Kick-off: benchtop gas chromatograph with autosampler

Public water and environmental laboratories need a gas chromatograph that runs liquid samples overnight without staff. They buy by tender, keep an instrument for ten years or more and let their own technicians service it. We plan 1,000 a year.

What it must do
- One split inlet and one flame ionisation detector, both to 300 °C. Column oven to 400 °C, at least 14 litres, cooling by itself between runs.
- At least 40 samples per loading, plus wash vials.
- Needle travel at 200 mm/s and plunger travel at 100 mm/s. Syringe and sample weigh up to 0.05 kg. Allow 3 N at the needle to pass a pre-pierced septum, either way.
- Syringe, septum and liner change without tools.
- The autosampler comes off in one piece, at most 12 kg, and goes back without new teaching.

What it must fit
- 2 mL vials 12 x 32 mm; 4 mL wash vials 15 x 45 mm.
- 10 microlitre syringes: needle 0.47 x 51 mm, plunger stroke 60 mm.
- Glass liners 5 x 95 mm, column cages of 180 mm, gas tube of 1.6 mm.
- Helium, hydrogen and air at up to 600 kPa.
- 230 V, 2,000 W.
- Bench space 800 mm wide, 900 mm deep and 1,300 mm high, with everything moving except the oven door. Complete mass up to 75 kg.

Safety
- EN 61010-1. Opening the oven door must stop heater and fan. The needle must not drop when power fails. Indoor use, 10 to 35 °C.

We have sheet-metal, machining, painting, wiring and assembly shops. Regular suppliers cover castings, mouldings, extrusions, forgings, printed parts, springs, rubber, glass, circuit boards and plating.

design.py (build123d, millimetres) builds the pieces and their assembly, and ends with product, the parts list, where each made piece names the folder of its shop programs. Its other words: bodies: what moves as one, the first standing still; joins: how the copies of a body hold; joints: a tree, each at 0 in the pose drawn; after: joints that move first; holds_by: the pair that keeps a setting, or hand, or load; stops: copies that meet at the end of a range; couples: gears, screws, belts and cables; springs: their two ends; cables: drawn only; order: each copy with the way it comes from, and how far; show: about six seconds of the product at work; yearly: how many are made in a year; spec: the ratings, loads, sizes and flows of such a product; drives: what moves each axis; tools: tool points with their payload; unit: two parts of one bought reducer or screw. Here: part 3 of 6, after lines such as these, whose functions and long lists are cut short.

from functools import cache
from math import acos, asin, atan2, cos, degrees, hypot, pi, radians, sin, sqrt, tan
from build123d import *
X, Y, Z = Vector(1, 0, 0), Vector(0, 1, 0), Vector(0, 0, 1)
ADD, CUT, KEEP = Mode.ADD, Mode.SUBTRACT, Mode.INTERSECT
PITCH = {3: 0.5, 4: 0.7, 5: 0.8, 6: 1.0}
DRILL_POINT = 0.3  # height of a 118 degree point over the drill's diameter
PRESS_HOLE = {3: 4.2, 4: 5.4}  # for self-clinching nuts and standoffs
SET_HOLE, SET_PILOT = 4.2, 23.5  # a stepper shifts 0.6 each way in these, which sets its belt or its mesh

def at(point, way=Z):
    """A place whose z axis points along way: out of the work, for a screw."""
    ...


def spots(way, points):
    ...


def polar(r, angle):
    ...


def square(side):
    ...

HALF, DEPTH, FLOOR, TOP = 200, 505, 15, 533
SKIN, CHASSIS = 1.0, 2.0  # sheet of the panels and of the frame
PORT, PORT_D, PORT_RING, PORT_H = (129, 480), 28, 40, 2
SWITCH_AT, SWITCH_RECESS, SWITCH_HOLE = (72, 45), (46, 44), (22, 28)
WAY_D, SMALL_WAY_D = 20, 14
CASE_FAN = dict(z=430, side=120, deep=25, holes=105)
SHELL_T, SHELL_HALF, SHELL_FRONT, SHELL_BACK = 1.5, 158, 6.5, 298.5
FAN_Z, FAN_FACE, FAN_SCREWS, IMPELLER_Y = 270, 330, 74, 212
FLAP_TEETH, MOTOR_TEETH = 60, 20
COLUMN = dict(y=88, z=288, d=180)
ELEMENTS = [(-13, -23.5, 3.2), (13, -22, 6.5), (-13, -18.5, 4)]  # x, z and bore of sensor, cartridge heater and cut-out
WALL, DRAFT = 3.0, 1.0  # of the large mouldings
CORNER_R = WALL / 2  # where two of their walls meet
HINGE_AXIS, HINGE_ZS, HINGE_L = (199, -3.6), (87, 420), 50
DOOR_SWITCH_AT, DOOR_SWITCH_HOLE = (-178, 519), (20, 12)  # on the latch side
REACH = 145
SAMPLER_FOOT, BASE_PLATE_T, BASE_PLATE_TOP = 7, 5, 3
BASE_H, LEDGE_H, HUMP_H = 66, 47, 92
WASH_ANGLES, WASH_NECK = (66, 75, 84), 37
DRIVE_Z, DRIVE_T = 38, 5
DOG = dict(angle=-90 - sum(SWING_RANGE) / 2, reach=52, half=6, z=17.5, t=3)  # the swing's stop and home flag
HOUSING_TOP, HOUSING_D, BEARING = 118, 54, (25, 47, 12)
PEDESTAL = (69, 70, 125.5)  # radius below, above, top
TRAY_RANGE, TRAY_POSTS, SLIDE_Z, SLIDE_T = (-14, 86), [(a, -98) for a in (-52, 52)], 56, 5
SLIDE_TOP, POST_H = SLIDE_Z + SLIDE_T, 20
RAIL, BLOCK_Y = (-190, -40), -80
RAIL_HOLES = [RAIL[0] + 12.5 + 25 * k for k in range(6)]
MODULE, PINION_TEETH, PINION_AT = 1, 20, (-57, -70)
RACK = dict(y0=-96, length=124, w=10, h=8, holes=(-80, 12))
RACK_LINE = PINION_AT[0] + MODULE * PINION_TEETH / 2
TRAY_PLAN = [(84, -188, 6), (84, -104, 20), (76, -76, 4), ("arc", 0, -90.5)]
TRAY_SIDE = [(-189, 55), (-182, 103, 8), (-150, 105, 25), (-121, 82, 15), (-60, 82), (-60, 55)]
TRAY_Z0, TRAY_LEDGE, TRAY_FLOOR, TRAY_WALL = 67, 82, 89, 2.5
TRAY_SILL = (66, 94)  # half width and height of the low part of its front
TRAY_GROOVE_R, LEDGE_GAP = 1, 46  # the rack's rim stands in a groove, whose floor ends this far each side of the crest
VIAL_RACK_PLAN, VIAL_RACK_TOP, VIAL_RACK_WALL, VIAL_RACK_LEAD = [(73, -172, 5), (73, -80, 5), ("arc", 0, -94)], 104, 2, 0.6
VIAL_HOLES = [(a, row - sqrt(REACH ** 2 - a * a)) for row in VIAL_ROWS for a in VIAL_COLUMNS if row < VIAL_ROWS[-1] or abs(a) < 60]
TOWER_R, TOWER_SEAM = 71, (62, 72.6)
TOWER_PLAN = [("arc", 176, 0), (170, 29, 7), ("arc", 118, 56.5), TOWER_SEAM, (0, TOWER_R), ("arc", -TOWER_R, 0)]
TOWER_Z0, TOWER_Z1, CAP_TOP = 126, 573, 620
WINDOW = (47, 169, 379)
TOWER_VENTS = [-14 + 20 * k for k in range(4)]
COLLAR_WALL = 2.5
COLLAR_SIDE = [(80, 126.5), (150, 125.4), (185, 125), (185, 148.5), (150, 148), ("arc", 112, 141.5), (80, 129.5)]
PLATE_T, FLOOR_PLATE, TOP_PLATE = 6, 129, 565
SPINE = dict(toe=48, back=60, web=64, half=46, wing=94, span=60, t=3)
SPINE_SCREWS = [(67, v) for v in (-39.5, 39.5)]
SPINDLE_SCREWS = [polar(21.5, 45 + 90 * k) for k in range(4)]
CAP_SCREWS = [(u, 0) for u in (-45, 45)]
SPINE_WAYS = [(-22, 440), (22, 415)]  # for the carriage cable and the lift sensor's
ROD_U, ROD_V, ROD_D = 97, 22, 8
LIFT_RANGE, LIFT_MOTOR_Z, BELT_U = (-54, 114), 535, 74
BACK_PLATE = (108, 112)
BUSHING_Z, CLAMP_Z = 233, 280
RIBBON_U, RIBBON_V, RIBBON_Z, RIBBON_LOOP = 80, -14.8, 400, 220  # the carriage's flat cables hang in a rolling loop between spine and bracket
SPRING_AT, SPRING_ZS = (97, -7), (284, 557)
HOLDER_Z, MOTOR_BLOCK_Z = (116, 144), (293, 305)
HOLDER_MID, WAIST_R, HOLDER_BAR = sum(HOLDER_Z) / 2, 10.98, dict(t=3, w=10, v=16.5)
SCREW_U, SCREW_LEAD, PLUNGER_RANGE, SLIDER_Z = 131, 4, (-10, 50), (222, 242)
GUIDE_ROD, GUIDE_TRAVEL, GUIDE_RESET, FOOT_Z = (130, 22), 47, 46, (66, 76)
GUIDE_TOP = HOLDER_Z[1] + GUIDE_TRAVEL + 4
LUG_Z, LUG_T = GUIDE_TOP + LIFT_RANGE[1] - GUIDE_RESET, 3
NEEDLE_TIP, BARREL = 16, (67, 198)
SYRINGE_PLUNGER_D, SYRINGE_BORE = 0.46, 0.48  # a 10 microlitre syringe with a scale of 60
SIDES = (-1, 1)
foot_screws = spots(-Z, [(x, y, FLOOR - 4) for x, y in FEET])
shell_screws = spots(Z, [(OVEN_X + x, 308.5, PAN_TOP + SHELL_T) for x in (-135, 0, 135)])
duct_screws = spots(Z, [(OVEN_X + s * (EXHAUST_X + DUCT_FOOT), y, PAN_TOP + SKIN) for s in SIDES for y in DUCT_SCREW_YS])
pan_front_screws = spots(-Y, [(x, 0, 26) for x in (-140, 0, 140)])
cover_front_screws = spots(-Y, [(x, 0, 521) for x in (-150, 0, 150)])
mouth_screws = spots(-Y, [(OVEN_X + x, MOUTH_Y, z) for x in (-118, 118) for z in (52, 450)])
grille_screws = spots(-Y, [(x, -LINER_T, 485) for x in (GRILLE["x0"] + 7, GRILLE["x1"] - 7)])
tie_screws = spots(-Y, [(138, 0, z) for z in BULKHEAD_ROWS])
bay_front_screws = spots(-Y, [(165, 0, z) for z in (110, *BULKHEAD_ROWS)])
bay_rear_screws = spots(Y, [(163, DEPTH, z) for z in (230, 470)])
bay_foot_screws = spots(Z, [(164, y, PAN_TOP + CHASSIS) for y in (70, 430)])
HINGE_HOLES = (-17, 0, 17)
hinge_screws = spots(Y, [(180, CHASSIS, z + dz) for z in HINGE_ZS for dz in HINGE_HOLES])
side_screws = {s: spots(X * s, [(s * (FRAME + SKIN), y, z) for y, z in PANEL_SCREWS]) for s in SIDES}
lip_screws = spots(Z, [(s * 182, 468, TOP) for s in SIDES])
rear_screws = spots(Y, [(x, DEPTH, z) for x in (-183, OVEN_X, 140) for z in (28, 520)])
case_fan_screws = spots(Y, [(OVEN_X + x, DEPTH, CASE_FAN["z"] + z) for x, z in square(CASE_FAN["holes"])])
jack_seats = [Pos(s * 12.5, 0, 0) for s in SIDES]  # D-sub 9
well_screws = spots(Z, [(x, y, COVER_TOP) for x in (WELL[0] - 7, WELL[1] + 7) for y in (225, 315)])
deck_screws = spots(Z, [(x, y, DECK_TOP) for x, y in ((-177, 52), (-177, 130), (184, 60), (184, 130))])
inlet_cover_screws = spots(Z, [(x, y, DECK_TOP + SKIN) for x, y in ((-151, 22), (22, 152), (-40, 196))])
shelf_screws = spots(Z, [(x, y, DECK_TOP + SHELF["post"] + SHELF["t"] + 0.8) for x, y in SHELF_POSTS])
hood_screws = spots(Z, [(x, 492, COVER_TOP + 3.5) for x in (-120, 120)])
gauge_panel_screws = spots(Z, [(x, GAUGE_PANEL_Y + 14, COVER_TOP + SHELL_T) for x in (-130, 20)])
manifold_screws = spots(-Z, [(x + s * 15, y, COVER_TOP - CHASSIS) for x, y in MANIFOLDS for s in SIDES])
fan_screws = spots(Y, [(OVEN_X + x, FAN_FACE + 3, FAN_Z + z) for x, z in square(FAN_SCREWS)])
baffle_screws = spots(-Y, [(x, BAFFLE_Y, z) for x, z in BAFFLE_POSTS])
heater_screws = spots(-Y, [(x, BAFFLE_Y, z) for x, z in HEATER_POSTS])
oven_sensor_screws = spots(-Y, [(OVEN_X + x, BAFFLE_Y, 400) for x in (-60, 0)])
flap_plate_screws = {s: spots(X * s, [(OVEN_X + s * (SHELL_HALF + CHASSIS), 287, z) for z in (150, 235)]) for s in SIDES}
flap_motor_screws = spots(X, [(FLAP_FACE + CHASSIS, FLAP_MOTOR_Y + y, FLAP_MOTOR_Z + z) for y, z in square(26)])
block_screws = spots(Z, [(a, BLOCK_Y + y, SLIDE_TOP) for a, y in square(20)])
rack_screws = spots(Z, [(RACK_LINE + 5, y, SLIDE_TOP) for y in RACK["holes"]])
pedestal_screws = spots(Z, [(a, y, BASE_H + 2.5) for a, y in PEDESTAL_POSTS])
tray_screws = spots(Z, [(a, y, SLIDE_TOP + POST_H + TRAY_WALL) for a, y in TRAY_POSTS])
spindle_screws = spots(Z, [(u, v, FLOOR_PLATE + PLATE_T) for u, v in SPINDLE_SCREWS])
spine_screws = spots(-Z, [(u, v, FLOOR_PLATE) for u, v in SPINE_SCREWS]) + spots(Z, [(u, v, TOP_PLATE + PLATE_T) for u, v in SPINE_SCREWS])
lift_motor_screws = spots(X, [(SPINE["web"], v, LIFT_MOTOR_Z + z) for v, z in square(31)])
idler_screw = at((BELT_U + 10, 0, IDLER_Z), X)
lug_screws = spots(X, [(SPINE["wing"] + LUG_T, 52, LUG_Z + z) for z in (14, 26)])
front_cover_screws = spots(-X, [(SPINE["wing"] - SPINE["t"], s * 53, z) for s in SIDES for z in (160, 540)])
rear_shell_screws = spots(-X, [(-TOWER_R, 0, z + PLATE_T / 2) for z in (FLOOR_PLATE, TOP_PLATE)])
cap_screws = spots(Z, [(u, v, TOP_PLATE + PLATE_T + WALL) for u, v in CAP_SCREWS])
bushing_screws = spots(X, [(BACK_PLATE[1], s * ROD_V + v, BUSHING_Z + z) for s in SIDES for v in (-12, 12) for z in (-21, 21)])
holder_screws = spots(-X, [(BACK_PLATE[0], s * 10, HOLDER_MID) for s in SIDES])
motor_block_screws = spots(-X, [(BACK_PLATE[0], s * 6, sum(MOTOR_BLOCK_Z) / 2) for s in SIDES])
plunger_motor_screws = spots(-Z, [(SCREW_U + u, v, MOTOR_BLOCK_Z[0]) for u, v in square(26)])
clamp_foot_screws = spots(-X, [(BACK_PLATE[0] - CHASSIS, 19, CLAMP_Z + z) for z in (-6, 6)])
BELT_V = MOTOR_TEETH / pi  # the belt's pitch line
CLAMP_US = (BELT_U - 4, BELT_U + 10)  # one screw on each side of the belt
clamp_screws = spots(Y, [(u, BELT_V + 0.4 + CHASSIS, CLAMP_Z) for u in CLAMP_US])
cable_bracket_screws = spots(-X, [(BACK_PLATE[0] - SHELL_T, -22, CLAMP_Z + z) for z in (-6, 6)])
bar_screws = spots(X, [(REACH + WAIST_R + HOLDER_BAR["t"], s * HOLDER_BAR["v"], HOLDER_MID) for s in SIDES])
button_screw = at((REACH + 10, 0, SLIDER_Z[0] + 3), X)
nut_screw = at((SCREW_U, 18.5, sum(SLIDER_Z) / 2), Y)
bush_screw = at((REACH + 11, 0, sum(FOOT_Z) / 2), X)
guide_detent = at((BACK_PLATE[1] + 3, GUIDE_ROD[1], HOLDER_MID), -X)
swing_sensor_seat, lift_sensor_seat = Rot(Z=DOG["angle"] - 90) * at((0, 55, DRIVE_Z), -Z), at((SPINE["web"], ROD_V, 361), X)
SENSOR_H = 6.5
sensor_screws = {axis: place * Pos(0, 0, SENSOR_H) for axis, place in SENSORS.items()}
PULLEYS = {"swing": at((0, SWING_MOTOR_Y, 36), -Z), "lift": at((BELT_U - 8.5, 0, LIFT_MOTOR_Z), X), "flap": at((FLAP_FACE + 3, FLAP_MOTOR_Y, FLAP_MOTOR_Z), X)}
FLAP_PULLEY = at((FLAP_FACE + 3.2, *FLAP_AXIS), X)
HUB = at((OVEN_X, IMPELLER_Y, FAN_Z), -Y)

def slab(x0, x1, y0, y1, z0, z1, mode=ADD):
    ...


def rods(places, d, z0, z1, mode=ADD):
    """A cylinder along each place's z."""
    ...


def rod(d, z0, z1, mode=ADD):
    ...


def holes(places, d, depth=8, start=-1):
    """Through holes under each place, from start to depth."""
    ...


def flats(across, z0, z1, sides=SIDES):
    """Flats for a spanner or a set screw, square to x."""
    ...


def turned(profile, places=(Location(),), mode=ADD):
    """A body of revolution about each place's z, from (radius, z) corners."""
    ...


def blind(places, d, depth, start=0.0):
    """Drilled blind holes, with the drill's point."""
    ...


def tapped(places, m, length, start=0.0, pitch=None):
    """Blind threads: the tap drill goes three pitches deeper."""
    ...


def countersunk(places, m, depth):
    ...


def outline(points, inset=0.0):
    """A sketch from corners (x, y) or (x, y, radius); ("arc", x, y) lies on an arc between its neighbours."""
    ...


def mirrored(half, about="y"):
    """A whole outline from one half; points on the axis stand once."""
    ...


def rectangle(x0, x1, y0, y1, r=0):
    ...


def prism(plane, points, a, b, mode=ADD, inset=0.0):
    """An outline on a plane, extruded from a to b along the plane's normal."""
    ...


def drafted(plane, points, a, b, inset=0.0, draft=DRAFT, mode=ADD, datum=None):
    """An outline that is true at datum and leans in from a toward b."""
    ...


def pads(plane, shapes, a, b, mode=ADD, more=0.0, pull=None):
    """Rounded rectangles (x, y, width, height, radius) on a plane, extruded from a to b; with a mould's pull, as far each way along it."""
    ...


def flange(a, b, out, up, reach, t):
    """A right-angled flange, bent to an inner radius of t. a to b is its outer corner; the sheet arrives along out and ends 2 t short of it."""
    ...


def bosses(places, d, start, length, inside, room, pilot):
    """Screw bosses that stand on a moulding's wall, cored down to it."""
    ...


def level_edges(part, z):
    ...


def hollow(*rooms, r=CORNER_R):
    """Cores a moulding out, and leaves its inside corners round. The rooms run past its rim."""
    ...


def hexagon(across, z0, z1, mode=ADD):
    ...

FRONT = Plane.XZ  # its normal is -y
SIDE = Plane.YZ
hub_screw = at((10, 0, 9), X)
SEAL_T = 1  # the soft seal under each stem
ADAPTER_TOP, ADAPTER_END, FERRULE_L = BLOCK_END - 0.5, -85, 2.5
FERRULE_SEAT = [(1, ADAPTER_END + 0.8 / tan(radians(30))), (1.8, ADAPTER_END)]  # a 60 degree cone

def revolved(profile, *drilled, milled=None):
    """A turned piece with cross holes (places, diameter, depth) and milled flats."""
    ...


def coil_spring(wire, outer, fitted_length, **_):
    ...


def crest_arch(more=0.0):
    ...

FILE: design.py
BEARING_SPACER = rectangle(BEARING[0] / 2 + 0.1, 15, DRIVE_Z + BEARING[2], HOUSING_TOP - BEARING[2])
SPINDLE_END = 10
SPINDLE_FLAT = (23, SPINDLE_END, DRIVE_Z - 1, [1])
SPINDLE = [(8.5, SPINDLE_END), (11.5, SPINDLE_END), (12.5, SPINDLE_END + 1), (12.5, HOUSING_TOP), (15.5, HOUSING_TOP), (15.5, FLOOR_PLATE - 6), (27.5, FLOOR_PLATE - 6), (28, FLOOR_PLATE - 5.5), (28, FLOOR_PLATE),
           (10, FLOOR_PLATE), (10, FLOOR_PLATE + 2.5), (9.5, FLOOR_PLATE + 3), (8.5, FLOOR_PLATE + 3), (8, FLOOR_PLATE + 2.5), (8, SPINDLE_END + 0.5)]


def make_spindle():  # M25 x 1.5 below
    return revolved(SPINDLE, (spindle_screws, 4, 13), milled=SPINDLE_FLAT)


def make_bearing_spacer():
    """Lets the lock nut clamp dog, pulley and inner rings without loading the balls"""
    return revolved(BEARING_SPACER)


def make_stop_dog():
    """Keyed on the spindle's flat; it meets a pillar just past each end of the swing"""
    z, t, half = DOG["z"], DOG["t"], DOG["half"]
    with BuildPart() as bore:
        rod(BEARING[0] + 0.2, z - 1, z + t + 1)
        flats(SPINDLE_FLAT[0] + 0.2, z - 1, z + t + 1, [1])
    with BuildPart() as dog:
        prism(Plane.XY.rotated((0, 0, DOG["angle"])), mirrored([(DOG["reach"], half, 2), (40, half, 10), (0, 20), ("arc", -20, 0)], "x"), z, z + t)
        add(bore.part, mode=CUT)
    return dog.part


def make_slide_plate():
    y1, back = RACK["y0"] + RACK["length"], BLOCK_Y + 16
    with BuildPart() as plate:
        prism(Plane.XY, [(-58, -104, 4), (58, -104, 4), (58, back, 4), (RACK_LINE + 11, back, 4), (RACK_LINE + 11, y1, 3), (RACK_LINE - 3, y1, 3), (RACK_LINE - 3, -84, 3), (-58, -84, 3)], SLIDE_Z, SLIDE_TOP)
        countersunk(block_screws + rack_screws, 3, SLIDE_T + 1)
        holes([Pos(a, y, SLIDE_TOP) for a, y in TRAY_POSTS], 4)
    return plate.part


BACKLASH = 0.1


def rack_gaps():
    """The middle of each gap along the rack; one of them faces the pinion."""
    step = pi * MODULE
    return [PINION_AT[1] + step * k for k in range(-7, 31)]


def make_gear_rack():
    half = lambda depth: pi * MODULE / 4 + BACKLASH / 2 - depth * tan(radians(20))
    with BuildPart() as rack:
        slab(RACK_LINE - MODULE, RACK_LINE - MODULE + RACK["w"], RACK["y0"], RACK["y0"] + RACK["length"], SLIDE_Z - RACK["h"], SLIDE_Z)
        with BuildSketch(Plane.XY.offset(SLIDE_Z + 1)):
            with Locations(*[(RACK_LINE, y) for y in rack_gaps()]):
                add(outline([(d * MODULE, s * half(d * MODULE)) for d, s in ((-1.5, -1), (1.25, -1), (1.25, 1), (-1.5, 1))]))
        extrude(amount=-RACK["h"] - 2, mode=CUT)
        holes(rack_screws, 3, 13)
    return rack.part


PINION_PROFILE = [(2.8, -14), (7, -14), (7.5, -13.5), (7.5, -7), (MODULE * (PINION_TEETH / 2 + 1), -7), (MODULE * (PINION_TEETH / 2 + 1), 0), (2.5, 0), (2.5, -13.7)]
pinion_screw = at((0, -7.5, -9.5), -Y)


def make_pinion():
    pitch_r = MODULE * PINION_TEETH / 2
    base_r, root_r, tip_r = pitch_r * cos(radians(20)), pitch_r - 1.25 * MODULE, pitch_r + MODULE + 0.2
    involute = lambda r: tan(acos(base_r / r)) - acos(base_r / r)
    half_gap = lambda r: degrees(pi / 2 / PINION_TEETH + BACKLASH / 2 / pitch_r + involute(r) - involute(pitch_r))
    radii = [base_r + (tip_r - base_r) * k / 4 for k in range(5)]
    with BuildSketch() as gap:
        with BuildLine():
            for s in SIDES:
                Spline(*[polar(r, s * half_gap(r)) for r in radii])
            Polyline(*[polar(r, s * half_gap(base_r)) for r, s in ((base_r, -1), (root_r, -1), (root_r, 1), (base_r, 1))])
            Line(polar(tip_r, -half_gap(tip_r)), polar(tip_r, half_gap(tip_r)))
        make_face()
    with BuildPart() as pinion:
        turned(PINION_PROFILE)
        with BuildSketch():
            with PolarLocations(0, PINION_TEETH, 180 / PINION_TEETH):
                add(gap.sketch)
        extrude(amount=-7, mode=CUT)
        holes([pinion_screw], 3, 6.5)
    return pinion.part


@cache
def pedestal_body(wall=0.0):
    r0, r1, top = PEDESTAL
    with BuildPart() as body:
        turned([(0, BASE_H + wall), (r0 - wall, BASE_H + wall), (r1 - wall, top + 2 * bool(wall)), (0, top + 2 * bool(wall))])
    return body.part


def make_pedestal():
    with BuildPart() as pedestal:
        add(pedestal_body())
        hollow(pedestal_body(2.5), r=1.25)
        rod(60, BASE_H - 1, BASE_H + 4, CUT)
        holes(pedestal_screws, 4.5)
    return pedestal.part


def tray_block(wall):
    drafted(Plane.XY, mirrored(TRAY_PLAN), TRAY_Z0 - 2 * bool(wall), 110, wall, 2, datum=TRAY_Z0)
    prism(SIDE, TRAY_SIDE, -100, 100, KEEP, wall)


def tray_pocket(wall, floor, back, mode):
    (x, y, r), play = VIAL_RACK_PLAN[0], 0.6
    drafted(Plane.XY, rectangle(-x - play, x + play, y - play, back, r), floor, 115, -wall, -1.5, mode, TRAY_LEDGE - wall)


def tray_sill(wall):
    drafted(Plane.XY, rectangle(-TRAY_SILL[0], TRAY_SILL[0], -200, VIAL_RACK_PLAN[0][1] + 10), TRAY_SILL[1] - wall, 115, -wall, -10, CUT)


def tray_floor(wall):
    """The vials stand on it, and the rack's rim round it."""
    plan = [p if p[0] == "arc" else (*p[:2], p[2] + wall) for p in VIAL_RACK_PLAN]
    drafted(Plane.XY, mirrored(plan), TRAY_LEDGE - wall - 1, TRAY_FLOOR - wall, VIAL_RACK_WALL + 0.3 + wall, 2, datum=TRAY_LEDGE)


def tray_wells(wall):
    turned([(0, -wall), (4.3 + wall, -wall), (4.6 + wall, 12), (0, 12)], tray_screws, CUT)


@cache
def tray_body(wall=0.0):
    with BuildPart() as pocket:
        tray_pocket(wall, TRAY_LEDGE - wall, -40, ADD)
        fillet(pocket.edges().group_by(Axis.Z)[0], TRAY_GROOVE_R + wall)
    with BuildPart() as body:
        tray_block(wall)
        add(pocket.part, mode=CUT)
        tray_sill(wall)
        tray_floor(wall)
        if not wall:
            fillet(body.faces().filter_by(Plane.XY).filter_by_position(Axis.Z, TRAY_LEDGE - 0.01, TRAY_LEDGE + 0.01)[0].inner_wires()[0].edges(), TRAY_GROOVE_R)
        tray_wells(wall)
    return body.part


def tray_room():
    """The hollow under the tray, with its corners round."""
    wall, r, ledge, back = TRAY_WALL, TRAY_WALL / 2, TRAY_LEDGE - TRAY_WALL, TRAY_PLAN[1][1] - 4
    with BuildPart() as floor:
        tray_floor(wall)
        fillet(floor.edges().group_by(Axis.Z)[-1], r)
    with BuildPart() as room:
        tray_block(wall)
        tray_pocket(wall, TRAY_Z0 - 5, back, CUT)
        fillet(room.edges().filter_by(lambda edge: edge.bounding_box().min.Z > ledge - 0.1), r)
        tray_sill(wall)
        fillet(level_edges(room, TRAY_SILL[1] - wall).filter_by(Axis.X), r)
        prism(Plane.XY, rectangle(-78, 78, -178, back + 5, 3), TRAY_Z0 - 2, ledge)
        add(floor.part)
        tray_wells(wall)
    return room.part


@cache
def tray_arch():
    """The tray passes over the crest of the keypad."""
    with BuildPart() as arch:
        prism(FRONT, crest_arch(1.7), 60, 200)
        slab(-79.8, 79.8, -210, -50, 30, 100, KEEP)
    return arch.part


@cache
def ledge_gap():
    """The groove's floor ends square where the arch would run it out to an edge."""
    top = TRAY_LEDGE + TRAY_GROOVE_R + 0.2
    with BuildPart() as gap:
        prism(FRONT, mirrored([(LEDGE_GAP + 2, TRAY_LEDGE - 6), (LEDGE_GAP - 0.4, top)]), 40, 177)
    return gap.part


def make_tray():
    with BuildPart() as tray:
        add(tray_body())
        add([tray_room(), tray_arch(), ledge_gap()], mode=CUT)
        holes(tray_screws, 4.5)
    return tray.part


@cache
def vial_rack_body(wall=0.0):
    with BuildPart() as body:
        drafted(Plane.XY, mirrored(VIAL_RACK_PLAN), TRAY_LEDGE - 2 * bool(wall), VIAL_RACK_TOP - 1.5 * wall, wall, datum=TRAY_LEDGE)
    return body.part


def make_vial_rack():  # the holes take 12 x 32 vials, and each row lies on the needle's arc
    with BuildPart() as rack:
        add(vial_rack_body())
        hollow(vial_rack_body(VIAL_RACK_WALL), r=VIAL_RACK_WALL / 2)
        chamfer(level_edges(rack, TRAY_LEDGE), VIAL_RACK_LEAD)
        add(tray_arch(), mode=CUT)
        holes([Pos(a, y, VIAL_RACK_TOP) for a, y in VIAL_HOLES], 12.1, 3.1)
    return rack.part


# ================================================================ tower, with its nose along +x
@cache
def tower_body(wall=0.0, z0=TOWER_Z0 - 10, z1=TOWER_Z1 + 10):
    with BuildPart() as body:
        prism(Plane.XY, mirrored(TOWER_PLAN, "x"), z0, z1, inset=wall)
    return body.part


def shell_side(way):
    """A tower shell seen from the side: from the seam to its crown, with half a degree of draft at both ends."""
    u, far = TOWER_SEAM[0] + way * 0.2, 140
    lean = far * tan(radians(0.55))
    return [(u, TOWER_Z0), (u + way * far, TOWER_Z0 + lean), (u + way * far, TOWER_Z1 - lean), (u, TOWER_Z1)]


@cache
def tower_vents(s):
    with BuildPart() as vents:
        pads(FRONT, [(u, TOP_PLATE - 4, 15, 4, 1) for u in TOWER_VENTS], -s * 55, -s * 150)
    return vents.part


def make_rear_shell():
    with BuildPart() as shell:
        add(tower_body())
        add([tower_body(WALL), tower_vents(1), tower_vents(-1)], mode=CUT)
        prism(FRONT, shell_side(-1), -100, 100, KEEP)
        holes(rear_shell_screws, 3.4, 5)
    return shell.part


def make_front_cover():
    w, z0, z1 = WINDOW
    with BuildPart() as cover:
        add(tower_body())
        add(tower_body(WALL), mode=CUT)
        prism(FRONT, shell_side(1), -100, 100, KEEP)
        bosses(front_cover_screws, 7, SPINE["t"], 45, tower_body(WALL / 2), tower_body(WALL), 2.8)
        prism(SIDE, rectangle(-w / 2, w / 2, z0, z1, 4), 160, 190, CUT)
    return cover.part


@cache
def cap_body(wall=0.0):
    rim = TOWER_Z1 + 0.5
    with BuildPart() as body:
        drafted(Plane.XY, mirrored(TOWER_PLAN, "x"), rim - 2 * bool(wall), CAP_TOP - wall, wall, datum=rim)
        fillet(body.edges().group_by(Axis.Z)[-1], max(3.5 - wall, CORNER_R))
        turned([(0, -wall), (5 + wall, -wall), (5.6 + wall, 50), (0, 50)], cap_screws, CUT)  # wells for its screws
    return body.part


def make_tower_cap():
    with BuildPart() as cap:
        add(cap_body())
        add(cap_body(WALL), mode=CUT)
        fillet(level_edges(cap, CAP_TOP - WALL).filter_by(lambda edge: edge.is_closed), CORNER_R)
        turned([(0, -WALL), (7.9, -WALL), (8, 0), (0, 0)], cap_screws)
        holes(cap_screws, 4.5)
    return cap.part


def make_collar():
    with BuildPart() as collar:
        add(tower_body(-COLLAR_WALL))
        add(tower_body(), mode=CUT)
        prism(FRONT, COLLAR_SIDE, -100, 100, KEEP)
    return collar.part


rod_set_holes = spots(X, [(ROD_U + 9, s * ROD_V, PLATE_T / 2) for s in SIDES])
rear_shell_hole = at((WALL - TOWER_R, 0, PLATE_T / 2), -X)


@cache
def make_tower_plate():
    """The tower's floor and, the same way up, its top"""
    top = lambda points: [Pos(u, v, PLATE_T) for u, v in points]
    with BuildPart() as plate:
        prism(Plane.XY, mirrored(TOWER_PLAN, "x"), 0, PLATE_T, inset=WALL + 0.3)
        prism(Plane.XY, mirrored([(-60, 5), (WALL - TOWER_R + 0.2, 5), ("arc", WALL - TOWER_R, 0)], "x"), 0, PLATE_T)
        slab(ROD_U + 9, 200, -100, 100, -1, PLATE_T + 1, CUT)
        holes(top([(0, 0)]), 20.1)
        holes(top(SPINDLE_SCREWS + SPINE_SCREWS), 4.5)
        holes(top(CAP_SCREWS), 4)
        holes(top([(ROD_U, s * ROD_V) for s in SIDES]), ROD_D)
        holes(rod_set_holes, 3, 7)
        tapped([rear_shell_hole], 3, 7)
    return plate.part


def spine_section():
    s, t = SPINE, SPINE["t"]
    return mirrored([(s["back"], s["half"] - 4, 2), (s["toe"], s["half"] - 4, 1), (s["toe"], s["half"], 1), (s["wing"] - t, s["half"], 1), (s["wing"] - t, s["span"], 1), (s["wing"], s["span"], 1), (s["wing"], s["half"] - t, 1),
                     (72, s["half"] - t, 1), (72, 35, 3), (s["web"], 35, 1)], "x")


lift_motor_seat, spring_seat = spots(X, [(SPINE["web"], 0, LIFT_MOTOR_Z), (SPINE["web"], SPRING_AT[1], SPRING_ZS[1])])
spine_ways = spots(X, [(SPINE["web"], v, z) for v, z in SPINE_WAYS])
driver_ways = spots(Y, [(p.position.X, SPINE["half"], p.position.Z) for p in clamp_screws])  # for a driver, to the belt clamp
DRIVER_WAY_D = 6


def make_spine():
    with BuildPart() as spine:
        prism(Plane.XY, spine_section(), FLOOR_PLATE + PLATE_T, TOP_PLATE)
        tapped(spine_screws, 4, 9, PLATE_T)
        holes([lift_motor_seat], SET_PILOT, 5)
        holes(spine_ways, SMALL_WAY_D, 5)
        holes(lift_motor_screws, SET_HOLE, 5)
        holes(front_cover_screws, 4, 4)
        holes([idler_screw], 4, 25)
        holes([lift_sensor_seat, spring_seat], 3, 5)
        holes(lug_screws, 3, 7)
        holes(driver_ways, DRIVER_WAY_D, 12)
    return spine.part


def make_guide_lug():
    """Pushes the needle guide down again at the top of the lift, and is the lift's upper stop"""
    t, u = LUG_T, SPINE["wing"]
    with BuildPart() as lug:
        prism(Plane.XY, [(u + 2 * t, 47), (u + 2 * t, 57), (102, 57), (118, 51, 10), (134, 36, 10), (134, 20, 2), (126, 20, 2), (118, 41, 5), (102, 47)], LUG_Z, LUG_Z + t)
        flange((u, 47, LUG_Z), (u, 57, LUG_Z), -X, Z, 32, t)
        holes(lug_screws, 3.4, 4)
    return lug.part


def make_carriage_plate():
    u0, u1 = BACK_PLATE
    half = [(28, HOLDER_Z[0], 2), (28, 195, 4), (41, 204, 4), (41, 262, 4), (26, 270, 4), (26, MOTOR_BLOCK_Z[1], 3)]
    with BuildPart() as plate:
        prism(SIDE, mirrored(half), u0, u1)
        countersunk(bushing_screws + holder_screws, 4, 5)
        countersunk(motor_block_screws, 3, 5)
        holes(clamp_foot_screws + cable_bracket_screws + [sensor_screws["plunger"], at((u0, SPRING_AT[1], SPRING_ZS[0]), -X)], 3, 11)
        holes([guide_detent], 5, 1, -8)
        prism(SIDE, rectangle(-2.5, 2.5, SLIDER_Z[0] + PLUNGER_RANGE[0] - 1, SLIDER_Z[1] + PLUNGER_RANGE[1] + 1, 0.5), u0 - 1, u1 + 1, CUT)  # for the slider's tongue
    return plate.part


def guide_rod_places(z):
    return [Pos(GUIDE_ROD[0], s * GUIDE_ROD[1], z) for s in SIDES]


FORK_R = WAIST_R + 0.02
FORK_END = REACH + FORK_R - 0.5  # short of the bar, which so presses on the sleeve
HOLDER_PLAN = mirrored([(BACK_PLATE[1], 28, 2), (136, 28, 6), (FORK_END, 22, 2), (FORK_END, FORK_R, 1), (REACH, FORK_R), ("arc", REACH - FORK_R, 0)], "x")
SLEEVE_D, GUIDE_BORES, ROD_BUSH_L = 26, (6.2, 8), 8  # one rod guides, in two bushes; the other only keeps the foot from turning


def make_holder_block():
    h = HOLDER_Z[1] - HOLDER_Z[0]
    with BuildPart() as block:
        prism(Plane.XY, HOLDER_PLAN, *HOLDER_Z)
        for place, d in zip(guide_rod_places(HOLDER_Z[1]), GUIDE_BORES):
            holes([place], d, h + 1)
        tapped(holder_screws, 4, 8, BACK_PLATE[1] - BACK_PLATE[0])
        tapped(bar_screws, 3, 8, bar_screws[0].position.X - FORK_END)
        holes([guide_detent], 4, 14, -4)
    return block.part

def make_holder_bar():
    """It swings on one thumb screw and hooks over the other"""
    t, w, v = HOLDER_BAR.values()
    u = REACH + WAIST_R
    with BuildPart() as bar:
        prism(SIDE, rectangle(-v - w / 2, v + w / 2, HOLDER_MID - w / 2, HOLDER_MID + w / 2, 2.5), u, u + t)
        holes(bar_screws[1:], 3.2, t + 1)
        pads(SIDE, [(-v, HOLDER_MID - w / 2, 3.6, w + 3.6, 1.8)], u - 1, u + t + 1, CUT)
    return bar.part


def make_motor_block():
    with BuildPart() as block:
        slab(BACK_PLATE[1], SCREW_U + 19, -17.5, 17.5, *MOTOR_BLOCK_Z)
        holes([Pos(SCREW_U, 0, MOTOR_BLOCK_Z[1])], 22.5, 13)
        holes(plunger_motor_screws, 3.4, 13)
        tapped(motor_block_screws, 3, 5, BACK_PLATE[1] - BACK_PLATE[0])
    return block.part


SLIDER_PLAN = mirrored([(BACK_PLATE[0] + 0.6, 2.35, 0.5), (SCREW_U - 9, 2.35, 6.5), (SCREW_U - 9, 18.5, 2), (SCREW_U + 6, 18.5, 2), (SCREW_U + 6, 6.5, 6.5), (REACH + 10, 6.5, 2)], "x")
button_seat = at((REACH, 0, SLIDER_Z[0]), -Z)


def make_plunger_slider():
    with BuildPart() as slider:
        prism(Plane.XY, SLIDER_PLAN, *SLIDER_Z)
        holes([Pos(SCREW_U, 0, SLIDER_Z[1])], 10, 21)
        blind([button_seat], 8, 6)
        holes([button_screw], 3, 8)
        holes([nut_screw], 3, 15)
    return slider.part


def make_belt_clamp():
    t, u, v = CHASSIS, BACK_PLATE[0], BELT_V + 0.4
    with BuildPart() as clamp:
        slab(CLAMP_US[0] - 4, u - 2 * t, v, v + t, CLAMP_Z - 11, CLAMP_Z + 11)
        flange((u, v, CLAMP_Z - 11), (u, v, CLAMP_Z + 11), X, Y, 18, t)
        holes(clamp_foot_screws + clamp_screws, 3.4, 3)
    return clamp.part


def make_cable_bracket():
    t, u, v = SHELL_T, BACK_PLATE[0], RIBBON_V
    with BuildPart() as bracket:
        slab(RIBBON_U - 7, u - 2 * t, v - t, v, CLAMP_Z - 11, CLAMP_Z + 11)
        flange((u, v, CLAMP_Z - 11), (u, v, CLAMP_Z + 11), X, -Y, 12, t)
        holes(cable_bracket_screws, 3.4, 3)
    return bracket.part


WAIST_TOP = HOLDER_Z[1] + 7  # eased, the sleeve hangs by this shoulder, with the button free of the slider
SLEEVE = [(4.6, FOOT_Z[1]), (14, FOOT_Z[1]), (17, FOOT_Z[1] + 3), (17, HOLDER_Z[0]), (WAIST_R, HOLDER_Z[0]), (WAIST_R, WAIST_TOP), (SLEEVE_D / 2, WAIST_TOP), (SLEEVE_D / 2, 187.5), (12.5, 188), (9.25, 188),
          (9.25, 190), (10, 190), (10, BARREL[1] - 0.75), (9.25, BARREL[1]), (4.1, BARREL[1]), (4.1, FOOT_Z[1] + 0.5)]
SYRINGE_NUT = [(10, 191), (12.3, 191), (12.8, 191.5), (12.8, 203.5), (12.3, 204), (4.5, 204), (4.5, BARREL[1] + 2), (9.5, BARREL[1] + 2), (9.5, BARREL[1] + 0.4), (10, BARREL[1] + 0.4)]
# Below, a cone finds the septum nut from 3 away; above, a funnel leads the needle to its hole.
BUSH_END, BUSH_SOCKET, FUNNEL_Z = FOOT_Z[0] - 8, FOOT_Z[0] - 5, FOOT_Z[0] - 3
FUNNEL_TOP = FUNNEL_Z + 3.6 + DRILL_POINT
GUIDE_BUSH = [(9.1, BUSH_END), (10.5, BUSH_END), (11, BUSH_END + 0.5), (11, FOOT_Z[0]), (5.97, FOOT_Z[0]), (5.97, FOOT_Z[0] + 7.5), (5.6, FOOT_Z[0] + 8), (4.5, FOOT_Z[0] + 8),
              (4.5, FUNNEL_TOP), (4, FUNNEL_Z + 3.6), (0.4, FUNNEL_Z), (0.4, BUSH_SOCKET), (6.1, BUSH_SOCKET)]
CLIP_Z = HOLDER_Z[1] + GUIDE_TRAVEL
GUIDE_ROD_PROFILE = [(0, FOOT_Z[0] + 1), (1.5, FOOT_Z[0] + 1), (2, FOOT_Z[0] + 1.5), (2, FOOT_Z[1] - 1.5), (1.5, FOOT_Z[1] - 1.5), (1.5, FOOT_Z[1]), (2.97, FOOT_Z[1]), (2.97, CLIP_Z), (2.5, CLIP_Z), (2.5, CLIP_Z + 0.8),
                     (2.97, CLIP_Z + 0.8), (2.97, GUIDE_TOP - 0.5), (2.5, GUIDE_TOP), (0, GUIDE_TOP)]
FOOT_PLAN = mirrored([(GUIDE_ROD[0] - 6, 28, 5), (GUIDE_ROD[0] + 7, 28, 5), (REACH - 2, 12, 6), (REACH + 11, 9, 6)], "x")
BALANCE_SPRING = dict(wire=1.0, outer=13, active_coils=122, free_length=145, initial_tension=2, fitted_length=SPRING_ZS[1] - SPRING_ZS[0] - 4)


def make_syringe_sleeve():
    return revolved(SLEEVE)


def make_syringe_nut():
    return revolved(SYRINGE_NUT)


def make_guide_bush():
    return revolved(GUIDE_BUSH)


@cache
def make_guide_rod():
    return revolved(GUIDE_ROD_PROFILE)


def make_guide_foot():
    with BuildPart() as foot:
        prism(Plane.XY, FOOT_PLAN, *FOOT_Z)
        holes([Pos(REACH, 0, FOOT_Z[1])], 12, 11)
        holes(guide_rod_places(FOOT_Z[1]), 4, 11)
        holes([bush_screw], 3, 7)
    return foot.part


def make_balance_spring():
    return coil_spring(**BALANCE_SPRING)


# ================================================================ bought parts, each about its own seat
HEADS = {"ISO7045": {3: (5.6, 2.4), 4: (8, 3.1)}, "ISO4762": {3: (5.5, 3), 4: (7, 4), 6: (10, 6)}, "TAPPING": {2.2: (4.2, 1.8), 2.9: (5.5, 2.4), 3.5: (6.6, 2.9)}}


@cache
def screw(name):
    kind, size = name.split()[:2]
    d, length = map(float, size.lstrip("M").split("x"))
    r, tip = d / 2, 0.8 * d if kind == "TAPPING" else 0.12 * d
    shank = [(0, -length), (0.1 * d if kind == "TAPPING" else r - tip, -length), (r, tip - length)]
    if kind == "DIN464":  # a knurled thumb screw
        high = 2 * d + 1.5
        return revolved(shank + [(r, 0), (d, 0), (d, d + 2), (2 * d, d + 2), (2 * d, high - 0.3), (2 * d - 0.3, high), (0, high)])
    with BuildPart() as part:
        if kind in HEADS:
            across, high = HEADS[kind][d]
            crown = [(across / 2, 0.9 * high), (across / 2 - 0.1 * high, high)] if kind == "ISO4762" else [(across / 2, 0.45 * high), (0.3 * across, high)]
            turned(shank + [(r, 0), (across / 2, 0)] + crown + [(0, high)])
        else:
            high = 0
            turned(shank + ([(r, -0.62 * d), (1.12 * d, 0)] if kind == "ISO10642" else [(r, 0)]) + [(0, 0)])
        if kind in ("ISO7045", "TAPPING"):
            pads(Plane.XY, [(0, 0, d, 0.22 * d, 0), (0, 0, 0.22 * d, d, 0)], 0.4 * high, high + 1, CUT)
        else:
            hexagon((0.5 if kind == "ISO4026" else 0.7) * d, high - 0.45 * d, high + 1, CUT)
    return part.part


@cache
def ring(bore, outside, high):
    return revolved(rectangle(bore / 2, outside / 2, 0, high))


@cache
def outer_ring():
    r, w = BEARING[1] / 2, BEARING[2]
    return revolved([(16.25, 0), (r - 0.3, 0), (r, 0.3), (r, w - 0.3), (r - 0.3, w), (16.25, w)])


@cache
def pin(d, length):
    return revolved([(0, 0), (0.4 * d, 0), (d / 2, 0.1 * d), (d / 2, length - 0.1 * d), (0.4 * d, length), (0, length)])


@cache
def e_clip():
    with BuildPart() as clip:
        turned(rectangle(2.5, 5.5, 0, 0.7))
        prism(Plane.XY, [(0, 0), (6, -2.6), (6, 2.6)], -1, 1, CUT)
    return clip.part


@cache
def spacer(m, length, stud):
    """A hexagon spacer with a stud below and a tapped hole above."""
    with BuildPart() as part:
        hexagon({3: 5, 4: 7}[m], 0, length)
        rod(m, 0, -stud)
        rod(m, length - min(10, length - 1), length + 1, CUT)
    return part.part


@cache
def sampler_foot():
    return revolved([(0, -BASE_PLATE_T), (2, -BASE_PLATE_T), (2, 0), (7, 0), (7, SAMPLER_FOOT), (2, SAMPLER_FOOT), (2, 1), (0, 1)])


@cache
def press_nut(m):
    across, high = {3: (6.3, 1.5), 4: (7.9, 2)}[m]
    return revolved([(m / 2, -0.9), (PRESS_HOLE[m] / 2, -0.9), (PRESS_HOLE[m] / 2, 0), (across / 2, 0), (across / 2, high), (m / 2, high)])


@cache
def tube_fitting():
    with BuildPart() as part:
        hexagon(8, 0, 9)
        rod(5, 0, -4.5)
        rod(1.7, -5, 10, CUT)
    return part.part


@cache
def transducer():
    return revolved([(0.8, -4.5), (2.5, -4.5), (2.5, 0), (6, 0), (6, 23), (4, 25), (0, 25), (0, 0), (0.8, 0)])


@cache
def earth_tab():
    with BuildPart() as tab:
        slab(-4, 4, -0.4, 8, 0, 0.8)
        slab(-3.15, 3.15, -0.4, 0.4, 0, 8)
    return tab.part


def spacer_threads(m, length, stud):
    return [thread(m, (0, 0, 0), (0, 0, -stud), True), thread(m, (0, 0, length), (0, 0, length - min(10, length - 1)))]


def thread(d, a, b, male=False, pitch=None):
    return {"male": male, "d": d, "pitch": pitch or PITCH[d], "from": list(a), "to": list(b)}


def threads_under(places, d, length, start=0.0):
    return [thread(d, (p * Pos(0, 0, -start)).position, (p * Pos(0, 0, -start - length)).position) for p in places]


@cache
def stepper(side, length, holes_at):
    """NEMA face at z = 0, pilot and shaft toward +z."""
    with BuildPart() as motor:
        slab(-side / 2, side / 2, -side / 2, side / 2, -length, 0)
        chamfer(motor.edges().filter_by(Axis.Z), 3)
        rod(22, 0, 2)
        rod(5.1, 3, -12, CUT)
        rod(0.56 * side + 0.5, -6, 6 - length, CUT)
        holes([Pos(*p) for p in square(holes_at)], 3, 4.5)
    return motor.part


def braked_stepper(side, length, holes_at):
    """A spring-applied brake sits on its back; it lets go while its coil has current."""
    with BuildPart() as motor:
        add(stepper(side, length, holes_at))
        rod(side - 4, -length, -length - 30)
    return motor.part


@cache
def rotor(side, length, shaft, lead_screw=False):
    with BuildPart() as part:
        rod(0.56 * side, -6.2, 6.2 - length)
        rod(5, -7, 3 if lead_screw else shaft)
        if not lead_screw:
            flats(4, 4, shaft, [1])
        else:
            ridges = [(r, 4 + 2 * k + z) for k in range(int(shaft / 2) - 2) for r, z in ((2, 0), (3, 0.4), (3, 1), (2, 1.4))]
            turned([(0, 3), (2, 3)] + ridges + [(2, shaft), (0, shaft)])
    return part.part


def pulley_r(teeth):
    return teeth / pi - 0.25


@cache
def pulley(teeth, bore, hub, hub_length=7.5, screw_z=3.5, m=3):
    """A flanged timing pulley of 2 mm pitch for a 6 mm belt, with a tapped hole in its hub."""
    r, z = pulley_r(teeth), hub_length
    return revolved([(bore / 2, 0), (hub / 2, 0), (hub / 2, z), (r + 1.9, z), (r + 1.9, z + 0.7), (r, z + 0.7), (r, z + 7.3), (r + 1.9, z + 7.3), (r + 1.9, z + 8), (bore / 2, z + 8)],
                    ([at((hub / 2, 0, screw_z), X)], m, (hub - bore) / 2 + 1))


def belt(teeth_a, teeth_b, centres):
    """A closed belt round pulleys at the origin and at +x."""
    with BuildPart() as part:
        for more, mode in ((0.65, ADD), (0, CUT)):
            a, b = pulley_r(teeth_a) + more, pulley_r(teeth_b) + more
            turn = degrees(acos((a - b) / centres))
            (ax, ay), (bx, by) = polar(a, turn), polar(b, turn)
            prism(Plane.XY, [(ax, ay), ("arc", -a, 0), (ax, -ay), (centres + bx, -by), ("arc", centres + b, 0), (centres + bx, by)], 0, 6, mode)
    return part.part


@cache
def unit(w, d, h, ears=(), m=4):
    """A boxed electrical unit standing on z = 0, with ears 3 thick for its screws."""
    with BuildPart() as part:
        slab(-w / 2, w / 2, -d / 2, d / 2, 0, h)
        for x, y in ears:
            pads(Plane.XY, [(x, y, 12, 12, 0)], 0, 3)
            pads(Plane.XY, [(x, y, 10, 10, 0)], 3, h + 1, CUT)
            holes([Pos(x, y, 3)], m + 0.5)
    return part.part


@cache
def home_sensor():
    with BuildPart() as sensor:
        slab(-5, 5, -5, 13, 0, SENSOR_H)
        holes([Pos(0, 0, SENSOR_H)], 3.2)
        pads(Plane.XY, [(0, 9, 5, 3, 0)], SENSOR_H - 0.5, SENSOR_H, CUT)
    return sensor.part


def snap_in(w, h, deep, bezel, sheet):
    """The body of a panel switch: face at z = 0, two barbs behind the sheet."""
    slab(-w / 2 + 0.1, w / 2 - 0.1, -h / 2 + 0.1, h / 2 - 0.1, -deep, 0)
    slab(-w / 2 - bezel, w / 2 + bezel, -h / 2 - bezel, h / 2 + bezel, 0, 1.5)
    prism(SIDE, mirrored([(h / 2 - 0.2, -sheet - 4), (h / 2 + 0.5, -sheet - 0.05)]), -3, 3)


def power_switch():
    with BuildPart() as switch:
        snap_in(*SWITCH_HOLE, 22, 1.5, SKIN)
        prism(FRONT, [(-8, 1.5), (8, 1.5), (8, 2.2), (0, 2.6), (-8, 5)], -10, 10)
    return switch.part


def door_switch():
    with BuildPart() as switch:
        snap_in(*DOOR_SWITCH_HOLE, 30, 2, CHASSIS)
        rod(7, 0, 10)
    return switch.part


@cache
def blanking_plug():
    return revolved([(PORT_D / 2 - 1.5, -4.5), (PORT_D / 2 - 0.4, -4.5), (PORT_D / 2 + 0.35, -1.05), (PORT_D / 2 - 0.1, -1.05), (PORT_D / 2 - 0.1, 0), (17, 0), (16, 1.4), (0, 2.2), (0, 0), (PORT_D / 2 - 1.5, 0)])


@cache
def snap_bush(hole, sheet):
    r = hole / 2
    return revolved([(r - 1.5, -sheet - 3), (r - 0.4, -sheet - 3), (r + 0.35, -sheet - 0.05), (r - 0.1, -sheet - 0.05), (r - 0.1, 0), (r + 1.5, 0), (r + 1.5, 1.2), (r - 1.5, 1.2)])


def display(w, h, t):
    """An LCD module: its frame stands on the board, over its pins."""
    with BuildPart() as module:
        slab(-w / 2, w / 2, -h / 2, h / 2, 0, t)
        slab(1.5 - w / 2, w / 2 - 1.5, 1.5 - h / 2, h / 2 - 1.5, -1, 2, CUT)
    return module.part


@cache
def panel_fitting(d, nose, tail, bore):
    """A cable gland or fuse holder: head on z = 0, threaded body toward -z."""
    return revolved([(bore / 2, -tail), (d / 2, -tail), (d / 2, 0), (d / 2 + 2.6, 0), (d / 2 + 2.6, nose - 3), (d / 2, nose), (bore / 2, nose)])


def link_socket():
    """An M12 circular socket, in a body of M16."""
    return revolved([(0, -14), (8, -14), (8, 0), (10.5, 0), (10.5, 3), (8, 3), (8, 12), (6, 12), (6, 3), (0, 3)])


def link_plug():
    return revolved([(0, 3), (6, 3), (6, 12.5), (7.5, 12.5), (7.5, 45), (4, 52), (0, 52)])


def data_socket():
    """D-sub 9; its flange lies behind the panel, with a nut at each end."""
    with BuildPart() as socket:
        pads(Plane.XY, [(0, 0, 31, 12.5, 1)], -SKIN - 3, -SKIN)
        pads(Plane.XY, [(0, 0, 19, 10.7, 2.5)], -14, -SKIN)
        prism(Plane.XY, mirrored([(7, -4, 2), (8.3, 4, 2)]), -SKIN, 5)
        holes(jack_seats, 3, 5)
    return socket.part


def case_fan():
    side, deep = CASE_FAN["side"], CASE_FAN["deep"]
    with BuildPart() as fan:
        pads(Plane.XY, [(0, 0, side, side, 5)], 0, deep)
        rod(side - 4, -1, deep + 1, CUT)
        rod(45, 0, deep - 1)
        pads(Plane.XY, [(0, 0, side - 2, 4, 0), (0, 0, 4, side - 2, 0)], 0, 3)
        for k in range(7):
            with Locations(Rot(Z=360 / 7 * k) * Pos(37, 0, 14) * Rot(X=35)):
                Box(36, 26, 1.2)
        holes([Pos(*p, deep) for p in square(CASE_FAN["holes"])], 4.3, deep + 1)
    return fan.part


@cache
def nut(d, across, high):
    with BuildPart() as part:
        hexagon(across, 0, high)
        rod(d, -1, high + 1, CUT)
    return part.part


@cache
def rubber_foot():
    return revolved([(2.2, 0), (14, 0), (12, -FLOOR), (5, -FLOOR), (5, -4), (2.2, -4)])


@cache
def hinge_leaf(moving):
    """A butt hinge about z: the fixed leaf lies along -x, the moving one along -y."""
    third = HINGE_L / 6
    with BuildPart() as leaf:
        if moving:
            slab(-3, -0.5, -29, -4.4, -HINGE_L / 2, HINGE_L / 2)
            slab(-3, -0.5, -5, 0, 0.1 - third, third - 0.1)
            rod(7, 0.1 - third, third - 0.1)
            rod(3.05, -third, third, CUT)
        else:
            slab(-27, -4.4, 1.1, 3.6, -HINGE_L / 2, HINGE_L / 2)
            for s in SIDES:
                slab(-5, 0, 1.1, 3.5, s * third, s * HINGE_L / 2)
                rod(7, s * third, s * HINGE_L / 2)
            rod(3, -third, third)
            holes(hinge_holes, PRESS_HOLE[4], 3)
    return leaf.part


hinge_holes = spots(Y, [(180 - HINGE_AXIS[0], 3.6, dz) for dz in HINGE_HOLES])


def fan_motor():
    with BuildPart() as motor:
        pads(Plane.XY, [(0, 0, FAN_SCREWS + 12, FAN_SCREWS + 12, 6)], -3, 0)
        turned([(0, 2), (15, 2), (15, -1), (42, -1), (42, -88), (34, -95), (0, -95)])
        rod(8.1, 3, -20, CUT)
        rod(46.6, -15, -80, CUT)
        holes([Pos(*p) for p in square(FAN_SCREWS)], 4.5, 4)
    return motor.part


def fan_rotor():
    return revolved([(0, -79.8), (23, -79.8), (23, -15.2), (4, -15.2), (4, FAN_FACE - IMPELLER_Y + 16), (0, FAN_FACE - IMPELLER_Y + 16)], milled=(7, FAN_FACE - IMPELLER_Y, FAN_FACE - IMPELLER_Y + 16, [1]))


heater_feet, HEATER_H = [Pos(x, y) * Rot(X=180) for x, y in square(152)], 38


def oven_heater():
    """Two rings of open coil on four ceramic posts that stand on z = 0."""
    with BuildPart() as heater:
        rods(heater_feet, 13, 0, -HEATER_H)
        with Locations((0, 0, 16), (0, 0, 30)):
            Torus(152 / sqrt(2), 3.5)
        holes(heater_feet, 4, 8)
    return heater.part


@cache
def probe(d, length):
    """A temperature probe or cut-out on a lug that is screwed from the other side of the baffle."""
    with BuildPart() as part:
        slab(-5, 5, -5, 12, 0, 6)
        rods([Pos(0, 7)], d, 5, length)
        rod(4, -1, 7, CUT)
    return part.part


def column():
    """Thirty metres of capillary wound on a wire cage."""
    r = COLUMN["d"] / 2
    with BuildPart() as coil:
        turned([(r - 4, -6, 3), (r + 4, -6, 3), (r + 4, 6, 3), (r - 4, 6, 3)])
        for k in range(3):
            (x0, y0), (x1, y1) = polar(r, 90 + 120 * k), polar(r, 210 + 120 * k)
            rods([at((x0, y0, 0), (x1 - x0, y1 - y0, 0))], 1.6, 0, hypot(x1 - x0, y1 - y0))
    return coil.part


NUT_FLOOR = ADAPTER_END - FERRULE_L


@cache
def column_nut():
    """Its floor drives the ferrule into the adapter's cone."""
    with BuildPart() as part:
        hexagon(8, ADAPTER_END - 10, ADAPTER_END + 5)
        rod(6, NUT_FLOOR, ADAPTER_END + 6, CUT)
        rod(0.8, ADAPTER_END - 11, ADAPTER_END, CUT)
    return part.part


@cache
def ferrule():
    return revolved(FERRULE_SEAT + [(1.8, NUT_FLOOR), (0.3, NUT_FLOOR), (0.3, FERRULE_SEAT[0][1])])


def inlet_seal():
    """The liner stands on it, and the split flow passes under the liner through its cross."""
    with BuildPart() as seal:
        add(ring(0.8, 10.8, SEAL_T))
        pads(Plane.XY, [(0, 0, 6.2, 0.8, 0), (0, 0, 0.8, 6.2, 0)], SEAL_T / 2, SEAL_T + 1, CUT)
    return seal.part


@cache
def valve():
    """A cartridge valve: gas enters at its nose, which seals in the manifold's bore, and leaves round its neck."""
    return revolved([(0, -19), (1.58, -19), (1.58, -8), (5, -8), (5, 0), (11, 0), (11, 28), (9, 30), (0, 30)])


@cache
def gauge():
    return revolved([(0, -12), (5, -12), (5, 0), (21, 0), (21, 15), (19.5, 15), (19.5, 13.5), (0, 13.5)])


def trap():
    return revolved([(0, -5), (2, -5), (2, 0), (6, 0), (6, 30), (7, 30), (7, 42), (6, 42), (6, 64), (3, 68), (0, 68)])


def transformer():
    return revolved([(3.25, 50), (3.25, 0), (55, 0, 12), (55, 48, 12), (40, 48), (40, 50)])


def igniter():
    return revolved([(0, -8), (1, -8), (1, -6), (2, -6), (2, 0), (3.5, 0), (3.5, 8), (1, 8), (1, 14), (0, 14)])


def feedthrough():
    """Its pin passes between the insulators and enters the collector, and so holds all three."""
    return revolved([(0, -8.4), (0.79, -8.4), (0.79, -3.4), (2, -3.4), (2, 0), (3.5, 0), (3.5, 10), (0, 10)])


def plunger_nut():
    return revolved([(3.05, -16), (4.98, -16), (4.98, 0), (6.5, 0), (6.5, 1.5), (3.05, 1.5)])


def o_ring():
    with BuildPart() as part:
        Torus(3.35, 0.95)
    return part.part


def profile_rail():
    with BuildPart() as rail:
        slab(-6, 6, *RAIL, 0, 8)
        places = [Pos(0, y, 8) for y in RAIL_HOLES]
        holes(places, 3.5, 9)
        holes(places, 6, 4.5)
        for s in SIDES:
            slab(s * 5, s * 7, RAIL[0] - 1, RAIL[1] + 1, 4.5, 6.5, CUT)
    return rail.part


rail_block_holes = [Pos(a, y, 13) for a, y in square(20)]


def rail_block():
    with BuildPart() as block:
        slab(-13.5, 13.5, -22, 22, 3, 13)
        slab(-6.03, 6.03, -23, 23, 0, 8.05, CUT)
        for s in SIDES:
            slab(s * 5.05, s * 7, -22, 22, 4.53, 6.47)
        holes(rail_block_holes, 3, 3.5)
    return block.part


bushing_holes = spots(X, [(11, v, z) for v in (-12, 12) for z in (-21, 21)])


@cache
def ball_bushing():
    with BuildPart() as block:
        prism(Plane.XY, mirrored([(11, 17), (-7, 17), (-7, 9), (-11, 6)], "x"), -29, 29)
        rod(ROD_D + 0.04, -30, 30, CUT)
        holes(bushing_holes, 4, 8)
    return block.part


jaw_holes = spots(Y, [(u, pulley_r(MOTOR_TEETH), CLAMP_Z) for u in CLAMP_US])


def belt_jaw():
    """Its teeth lie in the belt's; neither are drawn."""
    v = pulley_r(MOTOR_TEETH)
    with BuildPart() as jaw:
        slab(CLAMP_US[0] - 4, CLAMP_US[1] + 4, v - 5, v, CLAMP_Z - 11, CLAMP_Z + 11)
        holes(jaw_holes, 3, 6)
    return jaw.part


@cache
def ribbon_clamp():
    with BuildPart() as clamp:
        slab(-6.5, 6.5, -6, 6, 0, 4)
        slab(-5, 5, -7, 7, 1.1, 2.9, CUT)
    return clamp.part


def idler_hub():
    return revolved([(2.05, 0), (4, 0), (4, 8.9), (3, 8.9), (3, 17.1), (4, 17.1), (4, 20), (2.05, 20)])


def idler_wheel():
    r = pulley_r(MOTOR_TEETH)
    return revolved([(3.03, 9), (r + 1.9, 9), (r + 1.9, 9.7), (r, 9.7), (r, 16.3), (r + 1.9, 16.3), (r + 1.9, 17), (3.03, 17)])


@cache
def spring_post(length):
    return revolved([(0, -4), (1.5, -4), (1.5, 0), (3, 0), (3, 3), (2, 3), (2, length + 3), (3, length + 3), (3, length + 5), (0, length + 5)])


def syringe_barrel():
    z0, z1 = BARREL
    return revolved([(0, NEEDLE_TIP), (0.24, NEEDLE_TIP), (0.24, z0), (3, z0), (4, z0 + 4), (4, z1), (7, z1), (7, z1 + 2), (SYRINGE_BORE / 2, z1 + 2), (SYRINGE_BORE / 2, z1 - 75), (0, z1 - 75)])


def syringe_plunger():
    top = SLIDER_Z[0] + 6
    tip = BARREL[1] - 75 - PLUNGER_RANGE[0]
    return revolved([(0, tip), (SYRINGE_PLUNGER_D / 2, tip), (SYRINGE_PLUNGER_D / 2, top - 6), (3.95, top - 6), (3.95, top), (0, top)])


@cache
def wash_vial():
    return revolved([(0, 0), (7.4, 0), (7.4, 36), (6, WASH_NECK), (8.5, WASH_NECK), (8.5, 45), (2, 45), (2, 43), (5, 43), (5, 36), (6.4, 34), (6.4, 1.2), (0, 1.2)])


@cache
def flanged_bush():
    return revolved([(4.02, -3), (5.02, -3), (5.02, 0), (7, 0), (7, 1), (4.02, 1)])


def ball_plunger():
    return revolved([(0, -12), (0.8, -11.7), (1.25, -11), (2, -11), (2, 0), (0, 0)])


ELEMENT_DS = [bore - 0.05 for *_, bore in ELEMENTS]
LOCKED = " with thread lock"  # on screws that turn or shake, except in the heat, through plastics, and where the syringe is changed
# name: standard, places in the cabinet's frame
SCREWS = {
    "Foot screw": ("ISO7045 M4x8", foot_screws),
    "Shell screw": ("ISO7045 M4x6", shell_screws),
    "Duct screw": ("ISO7045 M4x6", duct_screws),
    "Bulkhead screw": ("ISO7045 M4x6", pan_front_screws + tie_screws + bay_front_screws + cover_front_screws),
    "Mouth screw": ("ISO7045 M4x8", mouth_screws),
    "Grille screw": ("ISO7045 M4x6", grille_screws),
    "Bay screw": ("ISO7045 M4x6", bay_foot_screws),
    "Hinge screw": ("ISO7045 M4x8" + LOCKED, hinge_screws),
    "Panel screw": ("ISO7045 M4x6", side_screws[1] + side_screws[-1] + lip_screws + rear_screws + bay_rear_screws),
    "Case fan screw": ("ISO7045 M4x30", case_fan_screws),
    "Well screw": ("ISO7045 M4x6", well_screws),
    "Deck screw": ("ISO7045 M4x10", deck_screws),
    "Inlet cover screw": ("ISO7045 M3x5", inlet_cover_screws),
    "Shelf screw": ("ISO7045 M4x8", shelf_screws),
    "Hood screw": ("ISO7045 M4x8", hood_screws),
    "Gauge panel screw": ("ISO7045 M4x6", gauge_panel_screws),
    "Manifold screw": ("ISO7045 M4x8", manifold_screws),
    "Fan screw": ("ISO7045 M4x8" + LOCKED, fan_screws),
    "Baffle screw": ("ISO7045 M4x6", baffle_screws),
    "Heater screw": ("ISO7045 M4x6", heater_screws + oven_sensor_screws),
    "Flap plate screw": ("ISO4762 M3x6" + LOCKED, flap_plate_screws[1] + flap_plate_screws[-1]),
    "Flap motor screw": ("ISO4762 M3x6" + LOCKED, flap_motor_screws),
    "Flap motor set screw": ("ISO4026 M3x5" + LOCKED, [PULLEYS["flap"] * at((7, 0, 3.5), X)]),
    "Flap set screw": ("ISO4026 M3x5" + LOCKED, [FLAP_PULLEY * at((9, 0, 3.5), X)]),
    "Hub set screw": ("ISO4026 M4x6", [HUB * hub_screw * Pos(0, 0, -0.5)]),
